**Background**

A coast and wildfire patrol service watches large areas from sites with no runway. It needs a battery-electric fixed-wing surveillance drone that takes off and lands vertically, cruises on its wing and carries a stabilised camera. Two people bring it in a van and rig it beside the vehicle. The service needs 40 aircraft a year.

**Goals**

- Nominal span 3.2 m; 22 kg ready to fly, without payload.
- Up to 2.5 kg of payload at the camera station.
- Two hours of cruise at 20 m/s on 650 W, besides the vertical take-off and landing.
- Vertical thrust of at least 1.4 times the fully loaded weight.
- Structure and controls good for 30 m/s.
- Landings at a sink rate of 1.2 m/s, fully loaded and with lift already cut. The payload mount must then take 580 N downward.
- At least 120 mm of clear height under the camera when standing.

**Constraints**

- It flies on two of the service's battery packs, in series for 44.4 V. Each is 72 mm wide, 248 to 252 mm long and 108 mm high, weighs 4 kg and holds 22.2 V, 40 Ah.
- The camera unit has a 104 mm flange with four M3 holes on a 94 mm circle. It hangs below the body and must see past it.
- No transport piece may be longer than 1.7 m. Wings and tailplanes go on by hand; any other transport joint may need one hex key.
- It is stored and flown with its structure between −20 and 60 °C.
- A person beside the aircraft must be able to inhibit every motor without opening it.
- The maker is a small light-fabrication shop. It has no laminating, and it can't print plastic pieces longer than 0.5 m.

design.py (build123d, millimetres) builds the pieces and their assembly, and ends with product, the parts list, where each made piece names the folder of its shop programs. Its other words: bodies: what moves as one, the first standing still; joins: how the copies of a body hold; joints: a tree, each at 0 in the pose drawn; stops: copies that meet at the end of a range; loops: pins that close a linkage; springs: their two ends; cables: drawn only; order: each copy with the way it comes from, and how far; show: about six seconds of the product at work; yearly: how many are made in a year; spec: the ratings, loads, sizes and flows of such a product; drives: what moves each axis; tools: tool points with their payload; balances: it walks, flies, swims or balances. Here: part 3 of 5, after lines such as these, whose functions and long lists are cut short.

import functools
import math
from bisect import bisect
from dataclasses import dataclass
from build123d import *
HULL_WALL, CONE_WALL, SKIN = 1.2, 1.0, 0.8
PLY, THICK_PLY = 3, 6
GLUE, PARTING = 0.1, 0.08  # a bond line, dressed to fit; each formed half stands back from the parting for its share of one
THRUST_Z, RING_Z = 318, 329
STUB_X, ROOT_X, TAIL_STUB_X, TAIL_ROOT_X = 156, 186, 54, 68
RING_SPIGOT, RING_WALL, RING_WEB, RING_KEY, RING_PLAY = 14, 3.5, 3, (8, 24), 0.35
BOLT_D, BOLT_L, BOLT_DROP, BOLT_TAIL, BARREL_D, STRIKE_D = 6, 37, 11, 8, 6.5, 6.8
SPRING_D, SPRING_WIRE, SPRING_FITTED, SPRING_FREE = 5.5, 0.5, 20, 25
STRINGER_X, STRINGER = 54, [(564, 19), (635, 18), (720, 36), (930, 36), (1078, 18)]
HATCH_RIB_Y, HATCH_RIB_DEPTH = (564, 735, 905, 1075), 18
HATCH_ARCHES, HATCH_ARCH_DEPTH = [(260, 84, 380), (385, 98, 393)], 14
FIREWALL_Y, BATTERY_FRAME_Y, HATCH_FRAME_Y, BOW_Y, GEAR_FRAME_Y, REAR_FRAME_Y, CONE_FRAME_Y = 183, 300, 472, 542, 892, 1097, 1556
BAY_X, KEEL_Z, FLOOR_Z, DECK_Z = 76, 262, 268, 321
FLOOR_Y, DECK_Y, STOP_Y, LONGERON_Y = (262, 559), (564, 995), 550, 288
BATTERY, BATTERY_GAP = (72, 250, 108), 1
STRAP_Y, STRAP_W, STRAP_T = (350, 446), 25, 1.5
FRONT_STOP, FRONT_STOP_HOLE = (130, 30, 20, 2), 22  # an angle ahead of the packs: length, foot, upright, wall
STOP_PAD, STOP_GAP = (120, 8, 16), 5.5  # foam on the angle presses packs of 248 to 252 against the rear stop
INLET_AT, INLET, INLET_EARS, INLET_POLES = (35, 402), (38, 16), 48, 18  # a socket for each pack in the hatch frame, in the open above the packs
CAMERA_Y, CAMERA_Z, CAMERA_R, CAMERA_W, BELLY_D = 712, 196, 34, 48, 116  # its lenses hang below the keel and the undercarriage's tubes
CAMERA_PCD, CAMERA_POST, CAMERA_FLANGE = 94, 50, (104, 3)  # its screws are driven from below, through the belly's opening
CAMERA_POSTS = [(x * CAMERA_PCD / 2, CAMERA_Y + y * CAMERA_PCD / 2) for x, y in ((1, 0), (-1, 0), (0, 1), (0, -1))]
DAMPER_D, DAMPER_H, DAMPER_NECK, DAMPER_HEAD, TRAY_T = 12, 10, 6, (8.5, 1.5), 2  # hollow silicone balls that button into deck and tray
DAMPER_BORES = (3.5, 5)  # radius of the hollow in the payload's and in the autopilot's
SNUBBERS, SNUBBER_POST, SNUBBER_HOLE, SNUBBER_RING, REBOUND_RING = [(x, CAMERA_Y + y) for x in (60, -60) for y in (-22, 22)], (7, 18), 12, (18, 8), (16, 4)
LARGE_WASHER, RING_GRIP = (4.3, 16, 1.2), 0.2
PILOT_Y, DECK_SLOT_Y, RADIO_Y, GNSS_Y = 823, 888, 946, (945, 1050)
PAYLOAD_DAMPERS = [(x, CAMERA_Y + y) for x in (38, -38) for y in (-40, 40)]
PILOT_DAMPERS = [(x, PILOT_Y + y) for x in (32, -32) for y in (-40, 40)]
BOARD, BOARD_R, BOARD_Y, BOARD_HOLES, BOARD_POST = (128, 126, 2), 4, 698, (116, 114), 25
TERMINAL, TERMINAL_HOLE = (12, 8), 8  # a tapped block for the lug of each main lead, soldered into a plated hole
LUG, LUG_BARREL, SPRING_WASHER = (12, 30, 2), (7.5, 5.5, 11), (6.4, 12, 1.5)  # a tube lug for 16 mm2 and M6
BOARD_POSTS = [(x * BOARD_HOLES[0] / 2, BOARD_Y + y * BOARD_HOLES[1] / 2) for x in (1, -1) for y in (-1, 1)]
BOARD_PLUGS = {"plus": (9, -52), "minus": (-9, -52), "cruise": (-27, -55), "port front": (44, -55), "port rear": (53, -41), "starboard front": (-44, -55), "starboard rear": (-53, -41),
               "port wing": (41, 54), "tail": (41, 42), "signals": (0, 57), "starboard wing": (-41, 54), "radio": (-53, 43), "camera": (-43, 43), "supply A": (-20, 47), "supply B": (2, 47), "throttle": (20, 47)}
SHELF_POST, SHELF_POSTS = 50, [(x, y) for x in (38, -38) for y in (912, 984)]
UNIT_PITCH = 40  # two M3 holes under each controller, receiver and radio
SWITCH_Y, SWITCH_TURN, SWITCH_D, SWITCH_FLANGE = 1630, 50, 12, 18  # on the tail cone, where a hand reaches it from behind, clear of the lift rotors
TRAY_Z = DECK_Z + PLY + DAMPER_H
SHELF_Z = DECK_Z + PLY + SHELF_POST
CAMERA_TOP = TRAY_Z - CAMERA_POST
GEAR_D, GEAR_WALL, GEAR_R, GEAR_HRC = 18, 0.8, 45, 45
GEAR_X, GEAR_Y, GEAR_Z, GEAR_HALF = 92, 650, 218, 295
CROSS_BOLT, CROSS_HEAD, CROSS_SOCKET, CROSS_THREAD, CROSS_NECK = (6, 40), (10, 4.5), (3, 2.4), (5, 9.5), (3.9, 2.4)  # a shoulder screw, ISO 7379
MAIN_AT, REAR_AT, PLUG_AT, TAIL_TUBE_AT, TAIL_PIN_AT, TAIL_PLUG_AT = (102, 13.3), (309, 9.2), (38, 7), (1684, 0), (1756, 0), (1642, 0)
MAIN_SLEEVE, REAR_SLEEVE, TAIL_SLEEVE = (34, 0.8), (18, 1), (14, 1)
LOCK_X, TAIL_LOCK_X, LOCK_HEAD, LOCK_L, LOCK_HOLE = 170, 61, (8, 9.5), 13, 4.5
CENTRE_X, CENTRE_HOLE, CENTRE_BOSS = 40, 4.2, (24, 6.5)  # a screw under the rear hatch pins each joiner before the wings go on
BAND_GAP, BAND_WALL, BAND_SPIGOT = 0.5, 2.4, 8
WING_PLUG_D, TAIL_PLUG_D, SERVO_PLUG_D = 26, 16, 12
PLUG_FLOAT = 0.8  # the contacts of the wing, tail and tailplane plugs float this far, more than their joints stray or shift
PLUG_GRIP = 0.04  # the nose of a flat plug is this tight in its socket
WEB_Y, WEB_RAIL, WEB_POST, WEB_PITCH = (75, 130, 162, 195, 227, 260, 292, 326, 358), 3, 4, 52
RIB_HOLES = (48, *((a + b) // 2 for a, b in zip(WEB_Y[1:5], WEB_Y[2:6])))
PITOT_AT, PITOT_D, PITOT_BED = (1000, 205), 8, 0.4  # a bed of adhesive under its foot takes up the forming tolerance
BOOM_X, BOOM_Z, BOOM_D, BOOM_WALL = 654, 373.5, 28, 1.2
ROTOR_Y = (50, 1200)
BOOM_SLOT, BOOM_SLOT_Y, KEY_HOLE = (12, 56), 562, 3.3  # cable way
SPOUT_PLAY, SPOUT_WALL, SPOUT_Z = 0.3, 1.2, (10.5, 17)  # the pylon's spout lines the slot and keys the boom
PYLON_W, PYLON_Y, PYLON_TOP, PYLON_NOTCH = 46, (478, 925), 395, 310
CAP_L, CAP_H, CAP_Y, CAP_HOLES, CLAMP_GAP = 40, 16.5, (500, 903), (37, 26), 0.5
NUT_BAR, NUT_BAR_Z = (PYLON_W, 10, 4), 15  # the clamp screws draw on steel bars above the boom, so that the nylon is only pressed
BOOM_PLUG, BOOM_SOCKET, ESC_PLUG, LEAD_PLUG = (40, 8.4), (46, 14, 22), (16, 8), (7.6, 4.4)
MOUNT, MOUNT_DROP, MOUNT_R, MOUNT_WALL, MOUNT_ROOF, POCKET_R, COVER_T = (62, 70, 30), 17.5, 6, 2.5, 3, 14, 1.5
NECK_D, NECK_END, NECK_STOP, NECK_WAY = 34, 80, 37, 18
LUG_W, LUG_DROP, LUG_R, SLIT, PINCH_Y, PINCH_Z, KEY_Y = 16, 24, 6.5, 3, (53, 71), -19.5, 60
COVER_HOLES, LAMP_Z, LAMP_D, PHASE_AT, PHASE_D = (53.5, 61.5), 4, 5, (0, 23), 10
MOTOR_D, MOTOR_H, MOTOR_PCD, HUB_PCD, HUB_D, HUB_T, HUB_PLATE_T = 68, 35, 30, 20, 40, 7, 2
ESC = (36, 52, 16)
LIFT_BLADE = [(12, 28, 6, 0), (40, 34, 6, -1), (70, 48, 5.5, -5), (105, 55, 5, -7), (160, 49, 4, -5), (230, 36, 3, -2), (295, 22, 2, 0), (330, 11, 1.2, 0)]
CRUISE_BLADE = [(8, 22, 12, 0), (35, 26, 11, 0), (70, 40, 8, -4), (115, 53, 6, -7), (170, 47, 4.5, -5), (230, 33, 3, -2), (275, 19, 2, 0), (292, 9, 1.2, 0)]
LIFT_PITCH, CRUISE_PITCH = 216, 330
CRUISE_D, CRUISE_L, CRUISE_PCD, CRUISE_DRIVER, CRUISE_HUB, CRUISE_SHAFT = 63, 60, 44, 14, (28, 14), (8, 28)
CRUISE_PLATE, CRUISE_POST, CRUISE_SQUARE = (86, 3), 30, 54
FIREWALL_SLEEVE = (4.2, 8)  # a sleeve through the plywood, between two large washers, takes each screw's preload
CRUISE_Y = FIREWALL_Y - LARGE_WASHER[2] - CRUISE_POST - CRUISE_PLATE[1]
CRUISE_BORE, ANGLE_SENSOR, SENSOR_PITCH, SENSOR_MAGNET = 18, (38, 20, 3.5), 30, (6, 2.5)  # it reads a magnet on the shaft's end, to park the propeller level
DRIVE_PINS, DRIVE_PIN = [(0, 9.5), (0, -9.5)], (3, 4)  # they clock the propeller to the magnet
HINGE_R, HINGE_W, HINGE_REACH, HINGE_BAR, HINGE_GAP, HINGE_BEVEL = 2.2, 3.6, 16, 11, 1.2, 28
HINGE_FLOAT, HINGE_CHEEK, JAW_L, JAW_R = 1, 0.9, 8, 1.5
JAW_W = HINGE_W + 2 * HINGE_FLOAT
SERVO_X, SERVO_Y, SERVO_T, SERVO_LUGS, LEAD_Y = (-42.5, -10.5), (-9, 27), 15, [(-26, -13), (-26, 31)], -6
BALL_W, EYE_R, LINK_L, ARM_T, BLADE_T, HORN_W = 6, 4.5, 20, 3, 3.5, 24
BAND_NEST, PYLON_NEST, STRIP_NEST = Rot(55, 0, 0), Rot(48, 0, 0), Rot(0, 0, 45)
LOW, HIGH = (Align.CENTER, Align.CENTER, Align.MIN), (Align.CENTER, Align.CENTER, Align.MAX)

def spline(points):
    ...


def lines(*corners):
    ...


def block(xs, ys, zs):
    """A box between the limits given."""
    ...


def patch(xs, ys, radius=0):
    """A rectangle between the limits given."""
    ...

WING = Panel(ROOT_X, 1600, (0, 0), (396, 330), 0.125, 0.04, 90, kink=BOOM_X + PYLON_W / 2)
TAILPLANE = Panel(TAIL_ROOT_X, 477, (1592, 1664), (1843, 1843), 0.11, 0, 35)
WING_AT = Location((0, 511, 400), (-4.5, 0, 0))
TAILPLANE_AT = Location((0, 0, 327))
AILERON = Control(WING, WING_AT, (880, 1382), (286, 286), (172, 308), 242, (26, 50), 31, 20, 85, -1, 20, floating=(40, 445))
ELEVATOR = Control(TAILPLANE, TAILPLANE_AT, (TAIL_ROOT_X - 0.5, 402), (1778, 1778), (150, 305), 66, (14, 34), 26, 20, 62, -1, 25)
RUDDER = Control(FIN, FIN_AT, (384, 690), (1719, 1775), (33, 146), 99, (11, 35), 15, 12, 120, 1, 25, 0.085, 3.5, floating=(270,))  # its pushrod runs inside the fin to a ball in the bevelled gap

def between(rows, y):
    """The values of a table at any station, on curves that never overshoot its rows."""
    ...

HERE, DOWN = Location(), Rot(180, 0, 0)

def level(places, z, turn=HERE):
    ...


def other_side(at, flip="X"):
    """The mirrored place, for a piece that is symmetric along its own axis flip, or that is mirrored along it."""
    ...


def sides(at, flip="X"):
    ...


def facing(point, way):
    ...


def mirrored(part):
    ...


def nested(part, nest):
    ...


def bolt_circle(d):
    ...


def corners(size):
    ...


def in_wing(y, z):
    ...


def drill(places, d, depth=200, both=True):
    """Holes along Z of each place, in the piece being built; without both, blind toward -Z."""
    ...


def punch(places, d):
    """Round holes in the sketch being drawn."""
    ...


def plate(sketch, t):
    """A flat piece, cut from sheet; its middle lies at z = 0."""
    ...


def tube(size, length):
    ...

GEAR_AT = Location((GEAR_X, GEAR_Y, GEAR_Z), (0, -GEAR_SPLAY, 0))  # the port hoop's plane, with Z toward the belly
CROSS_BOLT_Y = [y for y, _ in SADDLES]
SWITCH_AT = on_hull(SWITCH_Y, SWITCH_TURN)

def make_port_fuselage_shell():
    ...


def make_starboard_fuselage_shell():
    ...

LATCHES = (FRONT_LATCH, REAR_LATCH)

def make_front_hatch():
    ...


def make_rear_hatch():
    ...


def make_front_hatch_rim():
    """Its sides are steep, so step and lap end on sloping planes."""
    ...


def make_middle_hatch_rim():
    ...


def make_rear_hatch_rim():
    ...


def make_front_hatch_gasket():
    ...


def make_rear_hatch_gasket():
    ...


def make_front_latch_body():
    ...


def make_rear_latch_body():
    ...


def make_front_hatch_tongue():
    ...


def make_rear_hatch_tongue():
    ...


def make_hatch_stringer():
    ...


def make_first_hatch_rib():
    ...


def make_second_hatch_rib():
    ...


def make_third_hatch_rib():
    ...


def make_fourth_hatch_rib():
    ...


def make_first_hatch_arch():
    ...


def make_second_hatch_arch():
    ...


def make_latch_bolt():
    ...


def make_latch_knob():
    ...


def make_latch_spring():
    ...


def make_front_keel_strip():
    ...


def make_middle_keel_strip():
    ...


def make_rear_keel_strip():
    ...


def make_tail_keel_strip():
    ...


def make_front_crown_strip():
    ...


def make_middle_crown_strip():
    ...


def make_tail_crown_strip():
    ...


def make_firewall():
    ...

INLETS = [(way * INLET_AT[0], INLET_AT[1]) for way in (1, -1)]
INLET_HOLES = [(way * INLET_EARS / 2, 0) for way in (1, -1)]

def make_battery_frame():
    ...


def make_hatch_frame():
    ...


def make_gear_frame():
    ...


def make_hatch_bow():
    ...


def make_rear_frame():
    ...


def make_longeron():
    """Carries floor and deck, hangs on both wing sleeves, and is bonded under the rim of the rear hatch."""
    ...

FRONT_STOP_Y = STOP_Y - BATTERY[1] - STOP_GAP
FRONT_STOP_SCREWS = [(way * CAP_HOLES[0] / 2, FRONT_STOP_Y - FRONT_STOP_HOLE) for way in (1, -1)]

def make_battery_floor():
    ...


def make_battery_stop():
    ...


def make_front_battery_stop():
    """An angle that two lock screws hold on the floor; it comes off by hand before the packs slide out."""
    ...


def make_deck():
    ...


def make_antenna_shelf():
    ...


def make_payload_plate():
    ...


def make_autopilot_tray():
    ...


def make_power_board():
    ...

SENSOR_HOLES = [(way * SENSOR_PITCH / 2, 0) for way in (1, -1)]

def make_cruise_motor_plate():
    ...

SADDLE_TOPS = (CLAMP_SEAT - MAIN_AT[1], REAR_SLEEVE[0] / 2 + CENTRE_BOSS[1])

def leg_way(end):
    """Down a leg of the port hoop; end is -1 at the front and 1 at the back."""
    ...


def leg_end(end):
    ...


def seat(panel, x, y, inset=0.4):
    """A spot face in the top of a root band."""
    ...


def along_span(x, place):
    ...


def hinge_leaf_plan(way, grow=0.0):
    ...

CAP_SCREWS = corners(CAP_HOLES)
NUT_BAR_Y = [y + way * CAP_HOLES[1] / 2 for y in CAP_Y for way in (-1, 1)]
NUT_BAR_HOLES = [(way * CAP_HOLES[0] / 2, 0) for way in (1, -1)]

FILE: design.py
@functools.cache
def make_boom_pylon():
    """The wing's hard point: it hangs on the spar tube between two ribs, and is the upper half of both boom clamps."""
    half, split = PYLON_W / 2, BOOM_Z + CLAMP_GAP
    top = WING_AT * Solid.extrude(Pos(-half - WING.kink, 0, 0) * Face(WING.section(WING.kink, SKIN + 2 * GLUE)), (PYLON_W, 0, 0))
    belly = WING_AT * (Solid.extrude(Pos(-half - WING.kink, 0, 0) * Face(WING.section(WING.kink)), (PYLON_W, 0, 0)) & block((-50, 50), (-5, 120), (-30, -GLUE)))
    axis = facing((0, BOOM_SLOT_Y, BOOM_Z), (0, 1, 0))
    main = along_span(0, in_wing(*MAIN_AT))
    with BuildPart() as pylon:
        add([block((-half, half), PYLON_Y, (split, PYLON_TOP)), top, belly])
        add(block((-50, 50), (0, 1000), (0, split)), mode=Mode.SUBTRACT)
        chamfer(pylon.edges().filter_by(Axis.X).filter_by_position(Axis.Z, PYLON_TOP - 0.1, PYLON_TOP + 0.1).sort_by(Axis.Y)[0], 2)
        pockets = [block((-half + 2.5, half - 2.5), ys, zs) for ys, zs in (((536, main.position.Y - 21), (split + 2.5, 500)), ((main.position.Y + 21, 800), (split + 2.5, 500)), ((800, CAP_Y[1] - CAP_L / 2), (split + 2.5, PYLON_TOP - 2)))]
        pockets.append(block((-9, 9), (main.position.Y - 22, main.position.Y + 22), (split + 2.5, 500)))  # leaves a ring on the spar tube at each wall
        add([pocket - Solid.make_cylinder(BOOM_D / 2 + 2, 600, Plane(axis).offset(-100)) for pocket in pockets], mode=Mode.SUBTRACT)
        add(block((-BOOM_SOCKET[1] / 2, BOOM_SOCKET[1] / 2), [BOOM_SLOT_Y + way * (BOOM_SLOT[1] / 2 + 1) for way in (-1, 1)], (split, BOOM_Z + SPOUT_Z[1])))  # the socket's seat
        drill([axis], BOOM_D, 900)
        drill([main], MAIN_SLEEVE[0] + 2 * GLUE)
        for inset, mode in ((SPOUT_PLAY, Mode.ADD), (SPOUT_PLAY + SPOUT_WALL, Mode.SUBTRACT)):
            with BuildSketch(Plane((0, BOOM_SLOT_Y, BOOM_Z + SPOUT_Z[0]))):
                SlotOverall(BOOM_SLOT[1] - 2 * inset, BOOM_SLOT[0] - 2 * inset, rotation=90)
            extrude(amount=SPOUT_Z[1] - SPOUT_Z[0], mode=mode)
        for y, d in ((RIB_HOLES[0], 26), (160, 30), (RIB_HOLES[3], 26)):  # the first and the last are cable ways, in line with the holes of the ribs
            drill([along_span(0, in_wing(y, sum(WING.height(WING.kink, y, side) for side in (1, -1)) / 2))], d)
        for y in NUT_BAR_Y:
            with Locations((0, y, BOOM_Z + NUT_BAR_Z)):
                Box(2 * PYLON_W, NUT_BAR[1] + 0.3, NUT_BAR[2] + 0.3, align=LOW, mode=Mode.SUBTRACT)
        drill([(x, y + cap, BOOM_Z + NUT_BAR_Z + 1) for x, y in CAP_SCREWS for cap in CAP_Y], 4.5, NUT_BAR_Z + 1, both=False)
    return nested(pylon.part, PYLON_NEST)


@functools.cache
def make_nut_bar():
    with BuildPart() as bar:
        Box(*NUT_BAR, align=LOW)
        drill(NUT_BAR_HOLES, 4)  # M4
    return bar.part


@functools.cache
def make_clamp_cap():
    with BuildPart() as cap:
        add(block((-PYLON_W / 2, PYLON_W / 2), (-CAP_L / 2, CAP_L / 2), (-CAP_H, -CLAMP_GAP)))
        drill([facing((0, 0, 0), (0, 1, 0))], BOOM_D)
        drill(CAP_SCREWS, 4.5)
    return cap.part


BOOM_Y = (ROTOR_Y[0] + NECK_STOP, ROTOR_Y[1] - NECK_STOP)


@functools.cache
def make_boom():
    """Along X from the front end."""
    length = BOOM_Y[1] - BOOM_Y[0]
    with BuildPart() as boom:
        with Locations((length / 2, 0, 0)):
            add(tube((BOOM_D, BOOM_WALL), length))
        with BuildSketch():
            with Locations((BOOM_SLOT_Y - BOOM_Y[0], 0)):
                SlotOverall(*BOOM_SLOT[::-1])
        extrude(amount=BOOM_D, mode=Mode.SUBTRACT)
        drill([(x, 0, BOOM_D) for x in (KEY_Y - NECK_STOP, length - KEY_Y + NECK_STOP)], KEY_HOLE, BOOM_D, both=False)
    return boom.part


MOUNT_Z = (COVER_T - MOUNT_DROP, MOUNT[2] - MOUNT_DROP)


def mount_pocket():
    return patch(*[(-size / 2 + MOUNT_WALL, size / 2 - MOUNT_WALL) for size in MOUNT[:2]], POCKET_R)


def neck_section():
    """The neck and its lug, seen along the boom."""
    with BuildSketch(mode=Mode.PRIVATE) as end:
        Circle(NECK_D / 2)
        add(patch((-LUG_W / 2, LUG_W / 2), (-LUG_DROP, 0)))
        fillet([v for v in end.vertices() if -LUG_DROP + 1 < v.Y < -1], LUG_R)
    return end.sketch


@functools.cache
def make_motor_mount():
    """A box for the speed controller, with the motor on its roof and a slit neck toward +Y that grips the boom."""
    with BuildPart() as mount:
        with BuildSketch(Plane.XY.offset(MOUNT_Z[0])):
            Rectangle(*MOUNT[:2])
        extrude(amount=MOUNT_Z[1] - MOUNT_Z[0])
        fillet(mount.edges().filter_by(Axis.Z), MOUNT_R)
        extrude(Plane.XZ.offset(-NECK_END) * neck_section(), NECK_END - MOUNT[1] / 2, dir=(0, -1, 0))
        extrude(Pos(0, 0, MOUNT_Z[0]) * mount_pocket(), MOUNT_Z[1] - MOUNT_ROOF - MOUNT_Z[0], dir=(0, 0, 1), mode=Mode.SUBTRACT)
        drill([facing((0, NECK_END, 0), (0, 1, 0))], BOOM_D + 0.05, NECK_END - NECK_STOP, both=False)
        drill([facing((0, NECK_END, 0), (0, 1, 0))], NECK_WAY, NECK_END - 20, both=False)
        with BuildSketch():
            with Locations((0, NECK_END)):
                SlotOverall(2 * (NECK_END - NECK_STOP - 3), SLIT, rotation=90)
        extrude(amount=-LUG_DROP, mode=Mode.SUBTRACT)
        drill([(x, y, MOUNT_Z[1]) for x, y in bolt_circle(MOTOR_PCD)], 4.5, 10)
        drill([(*PHASE_AT, MOUNT_Z[1])], PHASE_D, 10)
        drill([(x, y, MOUNT_Z[0] + 9) for x, y in corners(COVER_HOLES)], 3, 9, both=False)  # M3
        drill([(0, KEY_Y, NECK_D / 2)], 3, 10)  # M3
        drill([facing((0, y, PINCH_Z), (1, 0, 0)) for y in PINCH_Y], 4, 30)  # M4 beyond the slit
        drill([facing((LUG_W, y, PINCH_Z), (1, 0, 0)) for y in PINCH_Y], 4.5, LUG_W, both=False)
        drill([facing((LUG_W, y, PINCH_Z), (1, 0, 0)) for y in PINCH_Y], 8, LUG_W / 2, both=False)  # spot faces
        drill([facing((0, -MOUNT[1] / 2, LAMP_Z), (0, 1, 0))], LAMP_D + 0.1, 8)
    return mount.part


@functools.cache
def make_mount_cover():
    with BuildSketch() as cover:
        RectangleRounded(*MOUNT[:2], MOUNT_R)
        punch(corners(COVER_HOLES) + [(0, way * UNIT_PITCH / 2) for way in (1, -1)], 3.4)
    return plate(cover.sketch, COVER_T)


@functools.cache
def make_hub_plate():
    with BuildSketch() as disc:
        Circle(HUB_PCD / 2 + 6)
        punch(bolt_circle(HUB_PCD), 3.4)
        punch([(0, 0)], 6)
    return plate(disc.sketch, HUB_PLATE_T)


# ======== Bought units

def outrunner_stator(d, height, pcd):
    """Base, bearing tube and wound stack; the mounting face is z = 0."""
    with BuildPart() as stator:
        Cylinder(d / 2 - 3, 7, align=LOW)
        Cylinder(10, height - 6, align=LOW)
        with BuildSketch(Plane.XY.offset(9)):
            Circle(d / 2 - 14)
            with PolarLocations(d / 2 - 10, 12):
                Rectangle(10, 7)
        extrude(amount=height - 16)
        drill([(0, 0)], 8.1)
        drill([(x, y, 6.5) for x, y in bolt_circle(pcd)], 4, 6.5, both=False)
    return stator.part


def outrunner_bell(d, height):
    """Magnet bell and shaft, on the piece being built."""
    with Locations((0, 0, 7.6)):
        Cylinder(d / 2, height - 9.6, align=LOW)
    with Locations((0, 0, height - 2)):
        Cone(d / 2, d / 2 - 5, 2, align=LOW)
    drill([(0, 0, height - 5.5)], d - 8, height, both=False)
    with Locations((0, 0, 1)):
        Cylinder(4, height - 2, align=LOW)
    with PolarLocations(d / 2 - 11, 6):
        Cylinder(3.5, 3 * height, mode=Mode.SUBTRACT)


@functools.cache
def make_lift_motor_stator():
    with BuildPart() as stator:
        add(outrunner_stator(MOTOR_D, MOTOR_H, MOTOR_PCD))
        add(block((-PHASE_D / 2 - 1, PHASE_D / 2 + 1), (PHASE_AT[1] - PHASE_D / 2 - 1, MOTOR_D), (0, 8)), mode=Mode.SUBTRACT)  # the phase leads come down from the winding through this gap in the base
    return stator.part


@functools.cache
def make_lift_motor_rotor():
    with BuildPart() as rotor:
        outrunner_bell(MOTOR_D, MOTOR_H)
        with Locations((0, 0, MOTOR_H)):
            Cylinder(3, 4, align=LOW)  # centres the propeller
        drill([(x, y, MOTOR_H) for x, y in bolt_circle(HUB_PCD)], 3, 5.5, both=False)
    return rotor.part


def make_cruise_motor_stator():
    return outrunner_stator(CRUISE_D, CRUISE_L, CRUISE_PCD)


def make_cruise_motor_rotor():
    with BuildPart() as rotor:
        outrunner_bell(CRUISE_D, CRUISE_L)
        with Locations((0, 0, CRUISE_L)):
            Cylinder(CRUISE_HUB[0] / 2, CRUISE_DRIVER, align=LOW)
            Cylinder(CRUISE_SHAFT[0] / 2, CRUISE_DRIVER + CRUISE_SHAFT[1], align=LOW)
        with Locations(*level(DRIVE_PINS, CRUISE_L + CRUISE_DRIVER)):
            Cylinder(DRIVE_PIN[0] / 2, DRIVE_PIN[1], align=LOW)
    return rotor.part


def make_sensor_magnet():
    with BuildPart() as magnet:
        Cylinder(SENSOR_MAGNET[0] / 2, SENSOR_MAGNET[1], align=HIGH)
    return magnet.part


def make_angle_sensor():
    """Its collar centres it in the motor's plate."""
    with BuildPart() as sensor:
        with BuildSketch():
            SlotOverall(*ANGLE_SENSOR[:2])
            punch(SENSOR_HOLES, 3.4)
        extrude(amount=-ANGLE_SENSOR[2])
        Cylinder(CRUISE_BORE / 2 - 0.1, 1.5, align=LOW)
        drill([(0, 0, 1.5)], CRUISE_BORE - 4, 1.5, both=False)
    return sensor.part


def propeller(rows, pitch, hub):
    """Two twisted blades along X on a round hub; it turns clockwise seen from +Z, toward which it pulls."""
    wires = []
    for r in (rows[0][0] + (rows[-1][0] - rows[0][0]) * k / 16 for k in range(17)):
        chord, thick, ahead = between(rows, r)
        angle = math.atan2(pitch, 2 * math.pi * r) * math.tanh(((r - rows[0][0]) / 65)**3)
        at = Location((r, -ahead, hub[1] / 2 + ahead * math.tan(angle)), (-math.degrees(angle), 0, 0))
        foil = [(at * Pos(0, chord * (u * u - 0.5), thick * (1.25 * u * (1 - u * u) + 0.1 * u))).position for u in (k / 5 for k in range(-5, 6))]
        wires.append(Wire([spline(foil), *lines(foil[-1], foil[0])]))
    with BuildPart() as prop:
        Cylinder(hub[0] / 2, hub[1], align=LOW)
        with PolarLocations(0, 2):
            add(Solid.make_loft(wires))
    return prop.part


@functools.cache
def make_clockwise_propeller():
    with BuildPart() as prop:
        add(propeller(LIFT_BLADE, LIFT_PITCH, (HUB_D, HUB_T)))
        drill([(0, 0)], 6.1)
        drill(bolt_circle(HUB_PCD), 3.3)
    return prop.part


@functools.cache
def make_anticlockwise_propeller():
    return mirrored(make_clockwise_propeller())


def make_cruise_propeller():
    with BuildPart() as prop:
        add(mirrored(propeller(CRUISE_BLADE, CRUISE_PITCH, CRUISE_HUB)))
        drill([(0, 0)], CRUISE_SHAFT[0] + 0.1)
        drill(DRIVE_PINS, DRIVE_PIN[0] + 0.1, 2 * DRIVE_PIN[1] + 1)
    return prop.part


def cased_unit(size, radius=3):
    """A case that stands on z = 0, with two M3 holes in its base along Y."""
    with BuildPart() as case:
        with BuildSketch():
            RectangleRounded(*size[:2], radius)
        extrude(amount=size[2])
        drill([(0, way * UNIT_PITCH / 2, 7) for way in (1, -1)], 3, 7, both=False)
    return case.part


@functools.cache
def make_speed_controller():
    with BuildPart() as case:
        add(cased_unit(ESC))
        with Locations((0, 0, ESC[2])), GridLocations(5, 0, 6, 1):
            Box(2.5, ESC[1] - 12, 5, mode=Mode.SUBTRACT)
    return case.part


def plug_nose(size, depth, mode, places=((0, 0),)):
    """The nose of a flat keyed plug, or the hollow that it grips in, under each place."""
    with BuildSketch(mode=Mode.PRIVATE) as end:
        SlotOverall(size[0] - 2, size[1] - 2)
    with Locations(*places):
        add(Solid.extrude(end.sketch.face(), (0, 0, -depth)), mode=mode)


def flat_plug(size, length, depth):
    with BuildPart() as part:
        with BuildSketch():
            SlotOverall(*size)
        extrude(amount=length)
        plug_nose([side + PLUG_GRIP for side in size], depth, Mode.ADD)
    return part.part


INLET_DEPTH, BOOM_PLUG_DEPTH, ESC_PLUG_DEPTH, LEAD_PLUG_DEPTH = 12, 10, 7, 4
INLET_L, BATTERY_PLUG_L, BOOM_PLUG_L, ESC_PLUG_L, LEAD_PLUG_L = 24, 22, 9, 5, 6
BOOM_PLUG_GRIP, BOOM_LEADS = (12, 27), 20
ESC_PLUG_AT = Location(Plane((0, ESC[1] / 2, 11), (1, 0, 0), (0, 1, 0)))
SERVO_PLUG_AT = Location(Plane((SERVO_X[0], LEAD_Y, 0), (0, 0, 1), (-1, 0, 0)))


@functools.cache
def make_battery_plug():
    return flat_plug(INLET, BATTERY_PLUG_L, INLET_DEPTH)


@functools.cache
def make_battery_socket():
    """Its mouth is flush with the hatch frame, and its plus pole lies toward +X."""
    with BuildPart() as part:
        with BuildSketch():
            SlotOverall(*INLET)
        extrude(amount=-INLET_L)
        with BuildSketch(Plane.XY.offset(-THICK_PLY)):
            SlotOverall(INLET_EARS + 8, 10)
        extrude(amount=-6)
        drill(INLET_HOLES, 3)  # M3
        plug_nose(INLET, INLET_DEPTH, Mode.SUBTRACT)
    return part.part


@functools.cache
def make_boom_plug():
    """Its leads leave downward on each side of the grip, well inside the boom's slot; the boom's floor then keeps it in its socket."""
    with BuildPart() as part:
        add(flat_plug(BOOM_PLUG, BOOM_PLUG_L, BOOM_PLUG_DEPTH))
        Box(BOOM_PLUG_GRIP[0], BOOM_PLUG[1], BOOM_PLUG_GRIP[1], align=LOW)
    return part.part


@functools.cache
def make_boom_socket():
    with BuildPart() as part:
        Box(*BOOM_SOCKET, align=HIGH)
        plug_nose(BOOM_PLUG, BOOM_PLUG_DEPTH, Mode.SUBTRACT)
    return part.part


@functools.cache
def make_controller_plug():
    return flat_plug(ESC_PLUG, ESC_PLUG_L, ESC_PLUG_DEPTH)


@functools.cache
def make_lead_plug():
    return flat_plug(LEAD_PLUG, LEAD_PLUG_L, LEAD_PLUG_DEPTH)


@functools.cache
def make_lift_controller():
    with BuildPart() as case:
        add(make_speed_controller())
        plug_nose(ESC_PLUG, ESC_PLUG_DEPTH, Mode.SUBTRACT, [ESC_PLUG_AT])
    return case.part


PILOT, RADIO, GNSS = (44, 94, 16), (40, 78, 18), (60, 16)
RADIO_FINS = (9, 1.2, 12)  # count, thickness, height; with the fan they hold its 8 W within 15 K of the hull's air
FAN, FAN_PITCH, FAN_BORE, FAN_HUB, FAN_STRUT = (40, 10), 32, 37.4, 21, 2
FAN_Z, FAN_HOLES = RADIO[2] + RADIO_FINS[2], corners((FAN_PITCH, FAN_PITCH))


def make_autopilot():
    with BuildPart() as unit:
        add(cased_unit(PILOT))
        with Locations((0, 0, PILOT[2])):
            Box(38, 38, 15, align=LOW)  # the three inertial units
            with GridLocations(12, 72, 3, 2):
                Box(9, 12, 6, mode=Mode.SUBTRACT)  # sockets
    return unit.part


def make_radio():
    count, t, high = RADIO_FINS
    with BuildPart() as radio:
        add(cased_unit(RADIO))
        with Locations((0, 0, RADIO[2])):
            with GridLocations(FAN_PITCH / (count - 1), 0, count, 1):
                Box(t, RADIO[1] - 2, high, align=LOW)
            with Locations(*FAN_HOLES):
                Cylinder(2.8, high, align=LOW)
        drill(level(FAN_HOLES, FAN_Z), 3, 8, both=False)  # M3
    return radio.part


def make_fan_frame():
    """It blows toward -Z."""
    with BuildPart() as frame:
        with BuildSketch():
            RectangleRounded(FAN[0], FAN[0], 3.4)
            punch([(0, 0)], FAN_BORE)
            punch(FAN_HOLES, 3.5)
        extrude(amount=FAN[1])
        with BuildSketch():
            Circle(FAN_HUB / 2)
            with PolarLocations(FAN_BORE / 2 - 4, 4):
                Rectangle(10, 3)
        extrude(amount=FAN_STRUT)
        Cylinder(2, FAN[1] - 3, align=LOW)
    return frame.part


def make_fan_rotor():
    low, high = FAN_STRUT + 0.4, FAN[1] - 0.5
    with BuildPart() as rotor:
        with Locations((0, 0, low)):
            Cylinder(FAN_HUB / 2, high - low, align=LOW)
        with Locations((0, 0, (low + high) / 2)), PolarLocations(FAN_HUB / 2 + 3, 7):
            Box(8.4, 9, 0.8, rotation=(38, 0, 0))
        drill([(0, 0, FAN[1] - 2.9)], 4.1, FAN[1], both=False)
    return rotor.part


@functools.cache
def make_board_terminal():
    with BuildPart() as terminal:
        Box(TERMINAL[0], TERMINAL[0], TERMINAL[1], align=LOW)
        Cylinder(TERMINAL_HOLE / 2 - 0.05, BOARD[2], align=HIGH)
        drill([(0, 0)], 6)  # M6
    return terminal.part


@functools.cache
def make_cable_lug():
    (width, length, t), (d, bore, barrel) = LUG, LUG_BARREL
    end = length - width / 2
    with BuildPart() as lug:
        with BuildSketch():
            Circle(width / 2)
            add(patch((0, width / 2), (-width / 2, width / 2)))
            punch([(0, 0)], 6.4)
        extrude(amount=t)
        with BuildSketch(Plane.YZ.offset(width / 2)):
            add(patch((-width / 2, width / 2), (0, t)))
        with BuildSketch(Plane.YZ.offset(end - barrel)):
            add(patch((-d / 2, d / 2), (0, d)))
        loft()
        with Locations(along_span(end, (0, d / 2))):
            Cylinder(d / 2 - 0.02, barrel, align=HIGH)
            Cylinder(bore / 2, barrel - 1, align=HIGH, mode=Mode.SUBTRACT)
    return lug.part


def make_battery_pad():
    with BuildPart() as pad:
        add(block((-STOP_PAD[0] / 2, STOP_PAD[0] / 2), (-STOP_PAD[1], 0), (FRONT_STOP[2] - STOP_PAD[2] - 1, FRONT_STOP[2] - 1)))
    return pad.part


@functools.cache
def make_satellite_receiver():
    with BuildPart() as puck:
        Cylinder(GNSS[0] / 2, GNSS[1], align=LOW)
        fillet(puck.edges().sort_by(Axis.Z)[-1], 7)
        drill([(0, way * UNIT_PITCH / 2, 7) for way in (1, -1)], 3, 7, both=False)
    return puck.part


@functools.cache
def make_battery():
    with BuildPart() as pack:
        Box(*BATTERY, align=LOW)
        fillet(pack.edges().filter_by(Axis.Y), 3)
    return pack.part


@functools.cache
def make_battery_strap():
    half, zs = BATTERY[0] + BATTERY_GAP / 2, (FLOOR_Z, FLOOR_Z + PLY + BATTERY[2])
    with BuildPart() as strap:
        with BuildSketch(Plane.XZ):
            add(patch((-half - STRAP_T, half + STRAP_T), (zs[0] - STRAP_T, zs[1] + STRAP_T), 2))
            add(patch((-half, half), zs, 0.5), mode=Mode.SUBTRACT)
        extrude(amount=STRAP_W / 2, both=True)
    return strap.part

def damping_ball(bore):
    """A hollow ball with a neck and a button at each end; it stands on z = 0, and needs no nut."""
    r, neck, (head, lip) = DAMPER_D / 2, DAMPER_NECK / 2 + 0.05, DAMPER_HEAD
    with BuildPart() as damper:
        with BuildSketch(Plane.XZ):
            add([patch((0, neck), (-PLY, DAMPER_H + TRAY_T)), patch((0, head / 2), (-PLY - lip, -PLY)), patch((0, head / 2), (DAMPER_H + TRAY_T, DAMPER_H + TRAY_T + lip))])
            Polygon((0, 0), (head / 2, 0), (r, 3), (r, DAMPER_H - 3), (head / 2, DAMPER_H), (0, DAMPER_H), align=None)
            Polygon((0, 1), (bore / 2, 1), (bore, 4), (bore, DAMPER_H - 4), (bore / 2, DAMPER_H - 1), (0, DAMPER_H - 1), align=None, mode=Mode.SUBTRACT)
        revolve(axis=Axis.Z)
        drill([(0, 0)], 3)
    return damper.part


@functools.cache
def make_damper():
    return damping_ball(DAMPER_BORES[0])


@functools.cache
def make_autopilot_damper():
    return damping_ball(DAMPER_BORES[1])


PAN_Z = CAMERA_Z + CAMERA_R + 22


def make_camera_base():
    with BuildPart() as base:
        with Locations((0, 0, CAMERA_TOP)):
            Cylinder(31, CAMERA_TOP - PAN_Z - 0.3, align=HIGH)
            Cylinder(CAMERA_FLANGE[0] / 2, CAMERA_FLANGE[1], align=HIGH)
        drill([(0, 0, PAN_Z + 20)], 20.1, 20, both=False)
        drill([(x, y - CAMERA_Y, CAMERA_TOP) for x, y in CAMERA_POSTS], 3.4, 10)
        plug_nose(LEAD_PLUG, LEAD_PLUG_DEPTH, Mode.SUBTRACT, [(0, 0, CAMERA_TOP)])
    return base.part


def make_camera_yoke():
    with BuildPart() as yoke:
        with Locations((0, 0, CAMERA_Z)):
            Cylinder(CAMERA_R + 3, PAN_Z - CAMERA_Z, align=LOW)
            Sphere(CAMERA_R + 3)
        add(block((-CAMERA_W / 2 - 0.5, CAMERA_W / 2 + 0.5), (-60, 60), (0, CAMERA_Z + CAMERA_R + 3)), mode=Mode.SUBTRACT)
        with Locations((0, 0, PAN_Z)):
            Cylinder(10, 19.8, align=LOW)
        drill([along_span(0, (0, CAMERA_Z))], 12.1, CAMERA_W + 17)
    return yoke.part


def make_camera_ball():
    with BuildPart() as ball:
        Sphere(CAMERA_R)
        Box(CAMERA_W, 200, 200, mode=Mode.INTERSECT)
        Cylinder(6, CAMERA_W + 16, rotation=(0, 90, 0))
        drill([facing((-8, -CAMERA_R, 0), (0, -1, 0))], 22, 9, both=False)  # daylight lens
        drill([facing((12, -CAMERA_R, 0), (0, -1, 0))], 12, 9, both=False)  # thermal lens
    return ball.part


def make_safety_switch():
    with BuildPart() as switch:
        Cylinder(SWITCH_D / 2, 24, align=HIGH)
        Cylinder(SWITCH_FLANGE / 2, 1.5, align=LOW)
        Cylinder(4, 3, align=LOW)
    return switch.part


@functools.cache
def make_navigation_lamp():
    with BuildPart() as lamp:
        Cylinder(LAMP_D / 2, MOUNT_WALL + 1.5, align=LOW)
        fillet(lamp.edges().sort_by(Axis.Z)[-1], 1.4)
        Cylinder(LAMP_D / 2 + 1, 3, align=HIGH)
    return lamp.part


@functools.cache
def make_lead_bush():
    with BuildPart() as liner:
        Cylinder(PHASE_D / 2 + 0.1, MOUNT_ROOF - 0.2, align=LOW)  # over its ribs
        Cylinder(PHASE_D / 2 + 1.5, 1, align=HIGH)
        drill([(0, 0)], PHASE_D - 2)
    return liner.part


PITOT_DROP, PITOT_L = 20, 80


def make_airspeed_probe():
    """A pitot on a mast, with its sensor in the foot; the skin is at z = 0."""
    with BuildPart() as probe:
        Cylinder(PITOT_D / 2, 12, align=LOW)
        with BuildSketch():
            Ellipse(6, 14)
        extrude(amount=-PITOT_DROP)
        with Locations(facing((0, 0, -PITOT_DROP + 4), (0, -1, 0))):
            Cylinder(3, PITOT_L, align=LOW)
        drill([facing((0, -PITOT_L, -PITOT_DROP + 4), (0, -1, 0))], 2, 20, both=False)
    return probe.part


def socket(d, rib, play=0.1):
    """A keyed round socket, flush with z = 0, with a flange behind a rib of that thickness."""
    with BuildPart() as part:
        Cylinder(d / 2, rib + d / 2 + 4, align=HIGH)
        with Locations((0, 0, -rib)):
            Cylinder(d / 2 + 1.5, 2, align=HIGH)
        drill([(0, 0, 0)], 0.7 * d + 2 * play, d / 2 + 0.5, both=False)
    return part.part


def plug(d, length, key=None):
    with BuildPart() as part:
        Cylinder(d / 2, length, align=LOW)
        Cylinder(0.35 * d, d / 2, align=HIGH)
        chamfer(part.edges().sort_by(Axis.Z)[0], 0.6)
        if key:
            drill([facing((0, d / 2, key), (0, 1, 0))], 3.2, 4, both=False)
    return part.part


@functools.cache
def make_wing_socket():
    return socket(WING_PLUG_D, THICK_PLY, PLUG_FLOAT)


@functools.cache
def make_wing_plug():
    return plug(WING_PLUG_D, 26, LOCK_X - STUB_X - BAND_GAP)


def make_tail_socket():
    return socket(TAIL_PLUG_D, RING_WEB, PLUG_FLOAT)


def make_tail_plug():
    return plug(TAIL_PLUG_D, 14)


@functools.cache
def make_servo_socket():
    return socket(SERVO_PLUG_D, PLY, PLUG_FLOAT)


@functools.cache
def make_servo_plug():
    return plug(SERVO_PLUG_D, 14)


ARM_X = -BALL_W / 2


@functools.cache
def make_servo_case():
    with BuildPart() as case:
        add(block(SERVO_X, SERVO_Y, (-SERVO_T / 2, SERVO_T / 2)))
        fillet(case.edges().filter_by(Axis.X), 1.5)
        with BuildSketch():
            add(patch((SERVO_LUGS[0][0] - 5, SERVO_LUGS[0][0] + 5), (SERVO_LUGS[0][1] - 4, SERVO_LUGS[1][1] + 4), 2))
            punch(SERVO_LUGS, 2.4)
        extrude(amount=1, both=True)
        drill([along_span(SERVO_X[1], (0, 0))], 6.1, 8, both=False)
        plug_nose(LEAD_PLUG, LEAD_PLUG_DEPTH, Mode.SUBTRACT, [SERVO_PLUG_AT])
    return case.part


@functools.cache
def make_servo_output():
    """The 25-tooth spline, tapped M3."""
    with BuildPart() as shaft:
        with Locations(along_span(ARM_X - 2, (0, 0))):
            Cylinder(3, 13.3, align=HIGH)
        drill([along_span(ARM_X - 2, (0, 0))], 3, 6, both=False)
    return shaft.part


def servo_arm(length):
    with BuildPart() as arm:
        with BuildSketch(Plane.YZ.offset(ARM_X)):
            with Locations((0, -length / 2)):
                SlotCenterToCenter(length, 7.5, rotation=90)
        extrude(amount=-ARM_T)
        with Locations(along_span(ARM_X, (0, 0))):
            Cylinder(4.8, 6.5, align=HIGH)
        drill([along_span(ARM_X - 2, (0, 0))], 6, 10, both=False)  # 25-tooth spline
        drill([along_span(ARM_X, (0, 0))], 3.2)
        drill([along_span(ARM_X, (0, -length))], 3)  # M3
    return arm.part


@functools.cache
def make_long_servo_arm():
    return servo_arm(AILERON.arm)


def make_short_servo_arm():
    return servo_arm(RUDDER.arm)


@functools.cache
def make_ball_link():
    with BuildPart() as link:
        Cylinder(EYE_R, 4.4, rotation=(0, 90, 0))
        with Locations(facing((0, 3, 0), (0, 1, 0))):
            Cylinder(2.6, LINK_L - 3, align=LOW)
        Sphere(3.27, mode=Mode.SUBTRACT)
        drill([facing((0, LINK_L, 0), (0, 1, 0))], 3, 11, both=False)  # M3
    return link.part


@functools.cache
def make_link_ball():
    with BuildPart() as ball:
        with BuildSketch():
            Circle(3.25)
            add(patch((-BALL_W / 2, BALL_W / 2), (0, 2.25)))
            add(patch((-BALL_W / 2, BALL_W / 2), (1.525, 4)), mode=Mode.INTERSECT)
        revolve(axis=Axis.X)
    return ball.part


def hinge_leaf(way, cheeks):
    """A T-shaped leaf toward way, on the piece being built; cheeks: middle and width of each knuckle."""
    extrude(hinge_leaf_plan(way), HINGE_R, dir=(0, 0, 1), both=True)
    for x, width in cheeks:
        add(block((x - width / 2, x + width / 2), (0, way * 3), (-HINGE_R, HINGE_R)))
        with Locations(along_span(x, (0, 0))):
            Cylinder(HINGE_R, width)


def hinge_jaw(width):
    """The fixed leaf with its two cheeks and the pin, on the piece being built."""
    hinge_leaf(-1, [(way * (width - HINGE_CHEEK) / 2, HINGE_CHEEK) for way in (1, -1)])
    Cylinder(0.8, width, rotation=(0, 90, 0))


@functools.cache
def make_hinge_fork():
    with BuildPart() as leaf:
        hinge_jaw(HINGE_W)
    return leaf.part


@functools.cache
def make_floating_hinge_fork():
    with BuildPart() as leaf:
        add(block((-JAW_W / 2, JAW_W / 2), (-JAW_L, -HINGE_R - 0.3), (-HINGE_R, HINGE_R)))
        fillet(leaf.edges().filter_by(Axis.Z).group_by(Axis.Y)[0], JAW_R)
        hinge_jaw(JAW_W)
    return leaf.part


@functools.cache
def make_hinge_tongue():
    with BuildPart() as leaf:
        hinge_leaf(1, [(0, HINGE_W - 2)])
        drill([along_span(0, (0, 0))], 1.64)
    return leaf.part


@functools.cache
def make_foot():
    with BuildPart() as foot:
        Sphere(GEAR_D / 2)
        drill([(0, 0, 0)], 30, 30, both=False)
        Cylinder(GEAR_D / 2 - GEAR_WALL + 0.3, 18, align=HIGH)  # over its ribs
    return foot.part


# ======== Standard fasteners

PILLAR_THREAD = 10


@functools.cache
def screw(kind, d, length):
    head, high = {"cap": (1.5 * d + 1, d), "button": (1.9 * d, 0.55 * d), "pan": (4.2, 1.8)}[kind]
    with BuildPart() as part:
        Cylinder(head / 2, high, align=LOW)
        fillet(part.edges().sort_by(Axis.Z)[-1], 0.1 * d if kind == "cap" else 0.8 * high)
        Cylinder(d / 2, length, align=HIGH)
        with BuildSketch(Plane.XY.offset(high)):
            RegularPolygon(0.33 * d, 6, major_radius=False)
        extrude(amount=-0.55 * high, mode=Mode.SUBTRACT)
    return part.part


@functools.cache
def make_cross_bolt():
    """A shoulder screw; its head bears at z = 0."""
    with BuildPart() as bolt:
        Cylinder(CROSS_HEAD[0] / 2, CROSS_HEAD[1], align=LOW)
        Cylinder(CROSS_BOLT[0] / 2, CROSS_BOLT[1], align=HIGH)
        with Locations((0, 0, -CROSS_BOLT[1])):
            Cylinder(CROSS_NECK[0] / 2, CROSS_NECK[1], align=HIGH)
        with Locations((0, 0, -CROSS_BOLT[1] - CROSS_NECK[1])):
            Cylinder(CROSS_THREAD[0] / 2, CROSS_THREAD[1] - CROSS_NECK[1], align=HIGH)
        chamfer([bolt.edges().sort_by(Axis.Z)[k] for k in (0, -1)], 0.4)
        with BuildSketch(Plane.XY.offset(CROSS_HEAD[1])):
            RegularPolygon(CROSS_SOCKET[0] / 2, 6, major_radius=False)
        extrude(amount=-CROSS_SOCKET[1], mode=Mode.SUBTRACT)
    return bolt.part


@functools.cache
def hexagon(d, flats, length):
    """A nut, or a pillar that is tapped from both ends."""
    with BuildPart() as part:
        with BuildSketch():
            RegularPolygon(flats / 2, 6, major_radius=False)
        extrude(amount=length)
        drill([(0, 0, 0), (0, 0, length)], d, 2 * PILLAR_THREAD)
    return part.part


@functools.cache
def bush(bore, d, length, align=HIGH):
    """A heat-set insert, a washer, a ring or a round spacer."""
    with BuildPart() as part:
        Cylinder(d / 2, length, align=align)
        drill([(0, 0)], bore)
    return part.part


@functools.cache
def o_ring(bore, cord):
    with BuildPart() as ring:
        Torus((bore + cord) / 2, cord / 2)
    return ring.part


@functools.cache
def threaded_rod(length):
    with BuildPart() as rod:
        Cylinder(1.5, length, align=HIGH)
    return rod.part


# ======== Where the copies stand. Lists run port before starboard, front before rear


def frame_at(y, t):
    return Location(Plane.XZ.offset(-y - t / 2))


def ribs_at(at, *xs):
    return [at * Location(Plane.YZ.offset(way * x)) for way in (1, -1) for x in xs]


def spanwise(at, x, place):
    return sides(at * Pos(x, *place))


def within(parents, places):
    return [parent * at for parent in parents for at in places]


UNIT_HOLES = [(0, way * UNIT_PITCH / 2) for way in (1, -1)]
SNUBBER_TOP = DECK_Z + PLY + SNUBBER_POST[1]
POSTS = BOARD_POSTS + SHELF_POSTS
BOARD_Z = DECK_Z + PLY + BOARD_POST
PILOT_AT, RADIO_AT = Pos(0, PILOT_Y, TRAY_Z + TRAY_T), Pos(0, RADIO_Y, DECK_Z) * DOWN
FAN_AT = RADIO_AT * Pos(0, 0, FAN_Z)
TERMINALS_AT = [Location((x, BOARD_Y + y, BOARD_Z + BOARD[2]), (0, 0, -90)) for x, y in (BOARD_PLUGS["plus"], BOARD_PLUGS["minus"])]
GNSS_AT = [Location((0, y, SHELF_Z + PLY), (0, 0, 90)) for y in GNSS_Y]
CAMERA_AT = Pos(0, CAMERA_Y, 0)
BATTERY_AT = sides(Pos((BATTERY[0] + BATTERY_GAP) / 2, STOP_Y - BATTERY[1] / 2, FLOOR_Z + PLY))
FRONT_STOP_AT = Location((0, FRONT_STOP_Y, FLOOR_Z + PLY), (0, 0, 180))
INLETS_AT = [Location(Plane((x, HATCH_FRAME_Y, z), (1, 0, 0), (0, -1, 0))) for x, z in INLETS]


def thrust_line(y):
    return Location(Plane((0, y, THRUST_Z), (1, 0, 0), (0, -1, 0)))


CRUISE_ESC_AT = Location(Plane((0, FIREWALL_Y + THICK_PLY, THRUST_Z), (0, 0, 1), (0, 1, 0)))
CRUISE_POSTS = corners((CRUISE_SQUARE, CRUISE_SQUARE))
FIREWALL_AT, SENSOR_AT = thrust_line(FIREWALL_Y), thrust_line(CRUISE_Y + CRUISE_PLATE[1])
CRUISE_PROP_Y = CRUISE_Y - CRUISE_L - CRUISE_DRIVER
WASHER = (8.4, 16, 1.6)

HOOP_AT = [Location((way * GEAR_X, GEAR_Y, GEAR_Z), (0, 0, 90 - 90 * way)) for way in (1, -1)]
FEET_AT = within(HOOP_AT, [facing(leg_end(end), leg_way(end)) for end in (-1, 1)])
CROSS_NUTS_AT = within(HOOP_AT, [along_span(CROSS_BOLT[1] / 2, (y, 0)) for y in CROSS_BOLT_Y])  # the end of each bolt's shoulder, with Z outboard


def on_gear(places):
    return [GEAR_AT * at for at in places] + [other_side(GEAR_AT * at) for at in places]


SADDLES_AT = [WING_AT * Pos(CENTRE_X, *place) for place in (MAIN_AT, REAR_AT)]
CLAMPS_AT = [*sides(WING_AT * seat(WING, LOCK_X, MAIN_AT[0])), SADDLES_AT[0] * Pos(0, 0, SADDLE_TOPS[0])]
LOCKS_AT = [*sides(WING_AT * seat(WING, LOCK_X, REAR_AT[0])), *sides(TAILPLANE_AT * seat(TAILPLANE, TAIL_LOCK_X, TAIL_TUBE_AT[0])), SADDLES_AT[1] * Pos(0, 0, SADDLE_TOPS[1]),
            *level(FRONT_STOP_SCREWS, FLOOR_Z + PLY + FRONT_STOP[3])]
SPAR_CAPS_AT = sides(WING_AT * frame_at(MAIN_AT[0] - PLY / 2, PLY), "Z")
WEBS_AT = [sides(WING_AT * frame_at(y - PLY / 2, PLY), "Z") for y in WEB_Y]
NOSE_AT = WING_AT * STRIP_NEST.inverse()
PITOT_SLOPE = math.degrees(math.atan2(WING.height(PITOT_AT[0], PITOT_AT[1] + 10, -1) - WING.height(PITOT_AT[0], PITOT_AT[1] - 10, -1), 20))
PITOT_PLACE = WING_AT * Location((*PITOT_AT, WING.height(*PITOT_AT, -1) - PITOT_BED), (PITOT_SLOPE, 0, 0))

CAPS_AT = [Pos(way * BOOM_X, y, BOOM_Z) for way in (1, -1) for y in CAP_Y]
BOOM_AT = [Location(Plane((way * BOOM_X, BOOM_Y[0], BOOM_Z), (0, 1, 0), (0, 0, 1))) for way in (1, -1)]
BOOM_PLUGS_AT = [Location(Plane((way * BOOM_X, BOOM_SLOT_Y, BOOM_Z + SPOUT_Z[1] + GLUE), (0, 1, 0), (0, 0, -1))) for way in (1, -1)]
NUT_BARS_AT = level([(way * BOOM_X, y) for way in (1, -1) for y in NUT_BAR_Y], BOOM_Z + NUT_BAR_Z) + [Pos(0, FRONT_STOP_Y - FRONT_STOP_HOLE, FLOOR_Z - NUT_BAR[2])]
MOUNTS_AT = [Location((way * BOOM_X, y, BOOM_Z), (0, 0, turn)) for way in (1, -1) for y, turn in zip(ROTOR_Y, (0, 180))]
MOTORS_AT = within(MOUNTS_AT, [Pos(0, 0, MOUNT_Z[1])])
HUBS_AT = within(MOTORS_AT, [Pos(0, 0, MOTOR_H)])
LAMP_AT = facing((0, MOUNT_WALL - MOUNT[1] / 2, LAMP_Z), (0, -1, 0))

SURFACES = {"port aileron": (AILERON, 1), "starboard aileron": (AILERON, -1), "port elevator": (ELEVATOR, 1), "starboard elevator": (ELEVATOR, -1), "rudder": (RUDDER, 1)}


def on_surface(name, local=HERE, flip="X"):
    """A place given in a control surface's frame."""
    control, way = SURFACES[name]
    at = control.at * control.frame * local
    return at if way > 0 else other_side(at, flip)


def on_surfaces(places, flip="X", names=SURFACES):
    return [on_surface(name, at, flip) for name in names for at in places(SURFACES[name][0])]


def in_bays(places, flip="X", names=SURFACES):
    return on_surfaces(lambda c: [c.bay * at for at in places], flip, names)


def rod_place(control):
    arm, horn = control.pins
    return [arm * facing((0, ((horn.position - arm.position).length + control.rod) / 2, 0), (0, 1, 0))]


AILERONS, ELEVATORS, RUDDERS = list(SURFACES)[:2], list(SURFACES)[2:4], list(SURFACES)[4:]
SPAR_AT, BALL_FACE = frame_at(-HINGE_GAP - THICK_PLY, THICK_PLY), along_span(BALL_W / 2, (0, 0))

if __name__ == "__main__":
    assembly = Compound(children=[
        HERE * make_port_fuselage_shell(),  # Port fuselage shell-1
        HERE * make_starboard_fuselage_shell(),  # Starboard fuselage shell-1
        HERE * make_front_hatch(),  # Front hatch-1
        HERE * make_rear_hatch(),  # Rear hatch-1
        HERE * make_front_hatch_rim(),  # Front hatch rim-1
        HERE * make_middle_hatch_rim(),  # Middle hatch rim-1
        HERE * make_rear_hatch_rim(),  # Rear hatch rim-1
        HERE * make_front_hatch_gasket(),  # Front hatch gasket-1
        HERE * make_rear_hatch_gasket(),  # Rear hatch gasket-1
        HERE * make_front_keel_strip(),  # Front keel strip-1
        HERE * make_middle_keel_strip(),  # Middle keel strip-1
        HERE * make_rear_keel_strip(),  # Rear keel strip-1
        HERE * make_tail_keel_strip(),  # Tail keel strip-1
        HERE * make_front_crown_strip(),  # Front crown strip-1
        HERE * make_middle_crown_strip(),  # Middle crown strip-1
        HERE * make_tail_crown_strip(),  # Tail crown strip-1
        HERE * make_front_latch_body(),  # Front latch body-1
        HERE * make_rear_latch_body(),  # Rear latch body-1
        HERE * make_front_hatch_tongue(),  # Front hatch tongue-1
        HERE * make_rear_hatch_tongue(),  # Rear hatch tongue-1
        *[at * make_hatch_stringer() for at in ribs_at(HERE, STRINGER_X + PLY / 2)],  # Hatch stringer
        frame_at(HATCH_RIB_Y[0], PLY) * make_first_hatch_rib(),  # First hatch rib-1
        frame_at(HATCH_RIB_Y[1], PLY) * make_second_hatch_rib(),  # Second hatch rib-1
        frame_at(HATCH_RIB_Y[2], PLY) * make_third_hatch_rib(),  # Third hatch rib-1
        frame_at(HATCH_RIB_Y[3], PLY) * make_fourth_hatch_rib(),  # Fourth hatch rib-1
        frame_at(HATCH_ARCHES[0][0], PLY) * make_first_hatch_arch(),  # First hatch arch-1
        frame_at(HATCH_ARCHES[1][0], PLY) * make_second_hatch_arch(),  # Second hatch arch-1
        *[latch.bolt_at * make_latch_bolt() for latch in LATCHES],  # Latch bolt
        *[Pos(0, latch.knob, latch.z + BOLT_D / 2) * make_latch_knob() for latch in LATCHES],  # Latch knob
        *[latch.bolt_at * Pos(0, 0, -SPRING_FITTED) * make_latch_spring() for latch in LATCHES],  # Latch spring
        frame_at(FIREWALL_Y, THICK_PLY) * make_firewall(),  # Firewall-1
        frame_at(BATTERY_FRAME_Y, PLY) * make_battery_frame(),  # Battery frame-1
        frame_at(HATCH_FRAME_Y, THICK_PLY) * make_hatch_frame(),  # Hatch frame-1
        frame_at(BOW_Y, THICK_PLY) * make_hatch_bow(),  # Hatch bow-1
        frame_at(GEAR_FRAME_Y, PLY) * make_gear_frame(),  # Gear frame-1
        frame_at(REAR_FRAME_Y, THICK_PLY) * make_rear_frame(),  # Rear frame-1
        frame_at(STOP_Y, PLY) * make_battery_stop(),  # Battery stop-1
        FRONT_STOP_AT * make_front_battery_stop(),  # Front battery stop-1
        FRONT_STOP_AT * make_battery_pad(),  # Battery pad-1
        *[at * make_longeron() for at in ribs_at(HERE, BAY_X + PLY / 2)],  # Longeron
        Pos(0, 0, FLOOR_Z + PLY / 2) * make_battery_floor(),  # Battery floor-1
        Pos(0, 0, DECK_Z + PLY / 2) * make_deck(),  # Deck-1
        Pos(0, 0, SHELF_Z + PLY / 2) * make_antenna_shelf(),  # Antenna shelf-1
        Pos(0, 0, TRAY_Z + TRAY_T / 2) * make_payload_plate(),  # Payload plate-1
        Pos(0, 0, TRAY_Z + TRAY_T / 2) * make_autopilot_tray(),  # Autopilot tray-1
        *[at * make_damper() for at in level(PAYLOAD_DAMPERS, DECK_Z + PLY)],  # Damper
        *[at * make_autopilot_damper() for at in level(PILOT_DAMPERS, DECK_Z + PLY)],  # Autopilot damper
        *[at * bush(4, *SNUBBER_POST) for at in level(SNUBBERS, SNUBBER_TOP)],  # Snubber post
        *[at * bush(SNUBBER_POST[0] - RING_GRIP, *SNUBBER_RING, LOW) for at in level(SNUBBERS, DECK_Z + PLY)],  # Snubber ring
        *[at * bush(SNUBBER_POST[0] - RING_GRIP, *REBOUND_RING) for at in level(SNUBBERS, SNUBBER_TOP)],  # Rebound ring
        *[at * bush(*LARGE_WASHER, LOW) for at in level(SNUBBERS, SNUBBER_TOP)],  # Snubber washer
        *[at * screw("button", 4, 10) for at in level(SNUBBERS, DECK_Z, DOWN) + level(SNUBBERS, SNUBBER_TOP + LARGE_WASHER[2])],  # Snubber screw
        *[at * hexagon(3, 5.5, BOARD_POST) for at in level(BOARD_POSTS, DECK_Z + PLY)],  # Board post
        *[at * hexagon(3, 5.5, SHELF_POST) for at in level(SHELF_POSTS, DECK_Z + PLY)],  # Shelf post
        *[at * screw("button", 3, 8) for at in level(POSTS, DECK_Z, DOWN) + level(BOARD_POSTS, BOARD_Z + BOARD[2]) + level(SHELF_POSTS, SHELF_Z + PLY)],  # Post screw
        Pos(0, BOARD_Y, BOARD_Z) * make_power_board(),  # Power board-1
        *[at * make_board_terminal() for at in TERMINALS_AT],  # Board terminal
        *[at * Pos(0, 0, TERMINAL[1]) * make_cable_lug() for at in TERMINALS_AT],  # Cable lug
        *[at * Pos(0, 0, TERMINAL[1] + LUG[2]) * bush(*SPRING_WASHER, LOW) for at in TERMINALS_AT],  # Lug washer
        *[at * Pos(0, 0, TERMINAL[1] + LUG[2] + SPRING_WASHER[2]) * screw("cap", 6, 10) for at in TERMINALS_AT],  # Lug screw
        PILOT_AT * make_autopilot(),  # Autopilot-1
        RADIO_AT * make_radio(),  # Radio-1
        FAN_AT * make_fan_frame(),  # Fan frame-1
        FAN_AT * make_fan_rotor(),  # Fan rotor-1
        *[FAN_AT * at * screw("button", 3, 16) for at in level(FAN_HOLES, FAN[1])],  # Fan screw
        *[at * make_satellite_receiver() for at in GNSS_AT],  # Satellite receiver
        *[at * screw("button", 3, 8) for at in within([PILOT_AT], level(UNIT_HOLES, -TRAY_T, DOWN)) + within([RADIO_AT, *GNSS_AT], level(UNIT_HOLES, -PLY, DOWN))],  # Avionics screw
        SWITCH_AT * Pos(0, 0, GLUE / 2) * make_safety_switch(),  # Safety switch-1

        *[at * make_battery() for at in BATTERY_AT],  # Battery
        *[Pos(0, y, 0) * make_battery_strap() for y in STRAP_Y],  # Battery strap
        *[at * make_battery_socket() for at in INLETS_AT],  # Battery socket
        *[at * screw("button", 3, 12) for at in within(INLETS_AT, level(INLET_HOLES, 0))],  # Socket screw
        *[at * make_battery_plug() for at in INLETS_AT],  # Battery plug
        *[at * hexagon(3, 5.5, CAMERA_POST) for at in level(CAMERA_POSTS, CAMERA_TOP)],  # Camera post
        *[at * screw("button", 3, 8) for at in level(CAMERA_POSTS, TRAY_Z + TRAY_T)],  # Payload screw
        CAMERA_AT * make_camera_base(),  # Camera base-1
        CAMERA_AT * make_camera_yoke(),  # Camera yoke-1
        CAMERA_AT * Pos(0, 0, CAMERA_Z) * make_camera_ball(),  # Camera ball-1
        *[at * screw("button", 3, 8) for at in level(CAMERA_POSTS, CAMERA_TOP - CAMERA_FLANGE[1], DOWN)],  # Camera screw

        CRUISE_ESC_AT * make_speed_controller(),  # Cruise controller-1
        *[CRUISE_ESC_AT * at * screw("button", 3, 12) for at in level(UNIT_HOLES, -THICK_PLY, DOWN)],  # Cruise controller screw
        *[FIREWALL_AT * at * bush(*FIREWALL_SLEEVE, THICK_PLY) for at in level(CRUISE_POSTS, 0)],  # Firewall sleeve
        *[FIREWALL_AT * at * bush(*LARGE_WASHER, LOW) for at in level(CRUISE_POSTS, 0) + level(CRUISE_POSTS, -THICK_PLY, DOWN)],  # Firewall washer
        *[FIREWALL_AT * at * hexagon(4, 7, CRUISE_POST) for at in level(CRUISE_POSTS, LARGE_WASHER[2])],  # Cruise post
        *[FIREWALL_AT * at * screw("button", 4, 16) for at in level(CRUISE_POSTS, -THICK_PLY - LARGE_WASHER[2], DOWN)],  # Firewall screw
        thrust_line(CRUISE_Y + CRUISE_PLATE[1] / 2) * make_cruise_motor_plate(),  # Cruise motor plate-1
        *[thrust_line(CRUISE_Y) * at * screw("cap", 4, 10) for at in level(CRUISE_POSTS, 0)],  # Cruise plate screw
        thrust_line(CRUISE_Y) * make_cruise_motor_stator(),  # Cruise motor stator-1
        thrust_line(CRUISE_Y) * make_cruise_motor_rotor(),  # Cruise motor rotor-1
        thrust_line(CRUISE_Y - 1) * make_sensor_magnet(),  # Sensor magnet-1
        SENSOR_AT * make_angle_sensor(),  # Angle sensor-1
        *[SENSOR_AT * at * screw("button", 3, 6) for at in level(SENSOR_HOLES, -ANGLE_SENSOR[2], DOWN)],  # Sensor screw
        *[at * screw("cap", 4, 8) for at in within(MOTORS_AT, level(bolt_circle(MOTOR_PCD), -MOUNT_ROOF, DOWN)) + within([thrust_line(CRUISE_Y)], level(bolt_circle(CRUISE_PCD), -CRUISE_PLATE[1], DOWN))],  # Motor screw
        thrust_line(CRUISE_PROP_Y) * make_cruise_propeller(),  # Cruise propeller-1
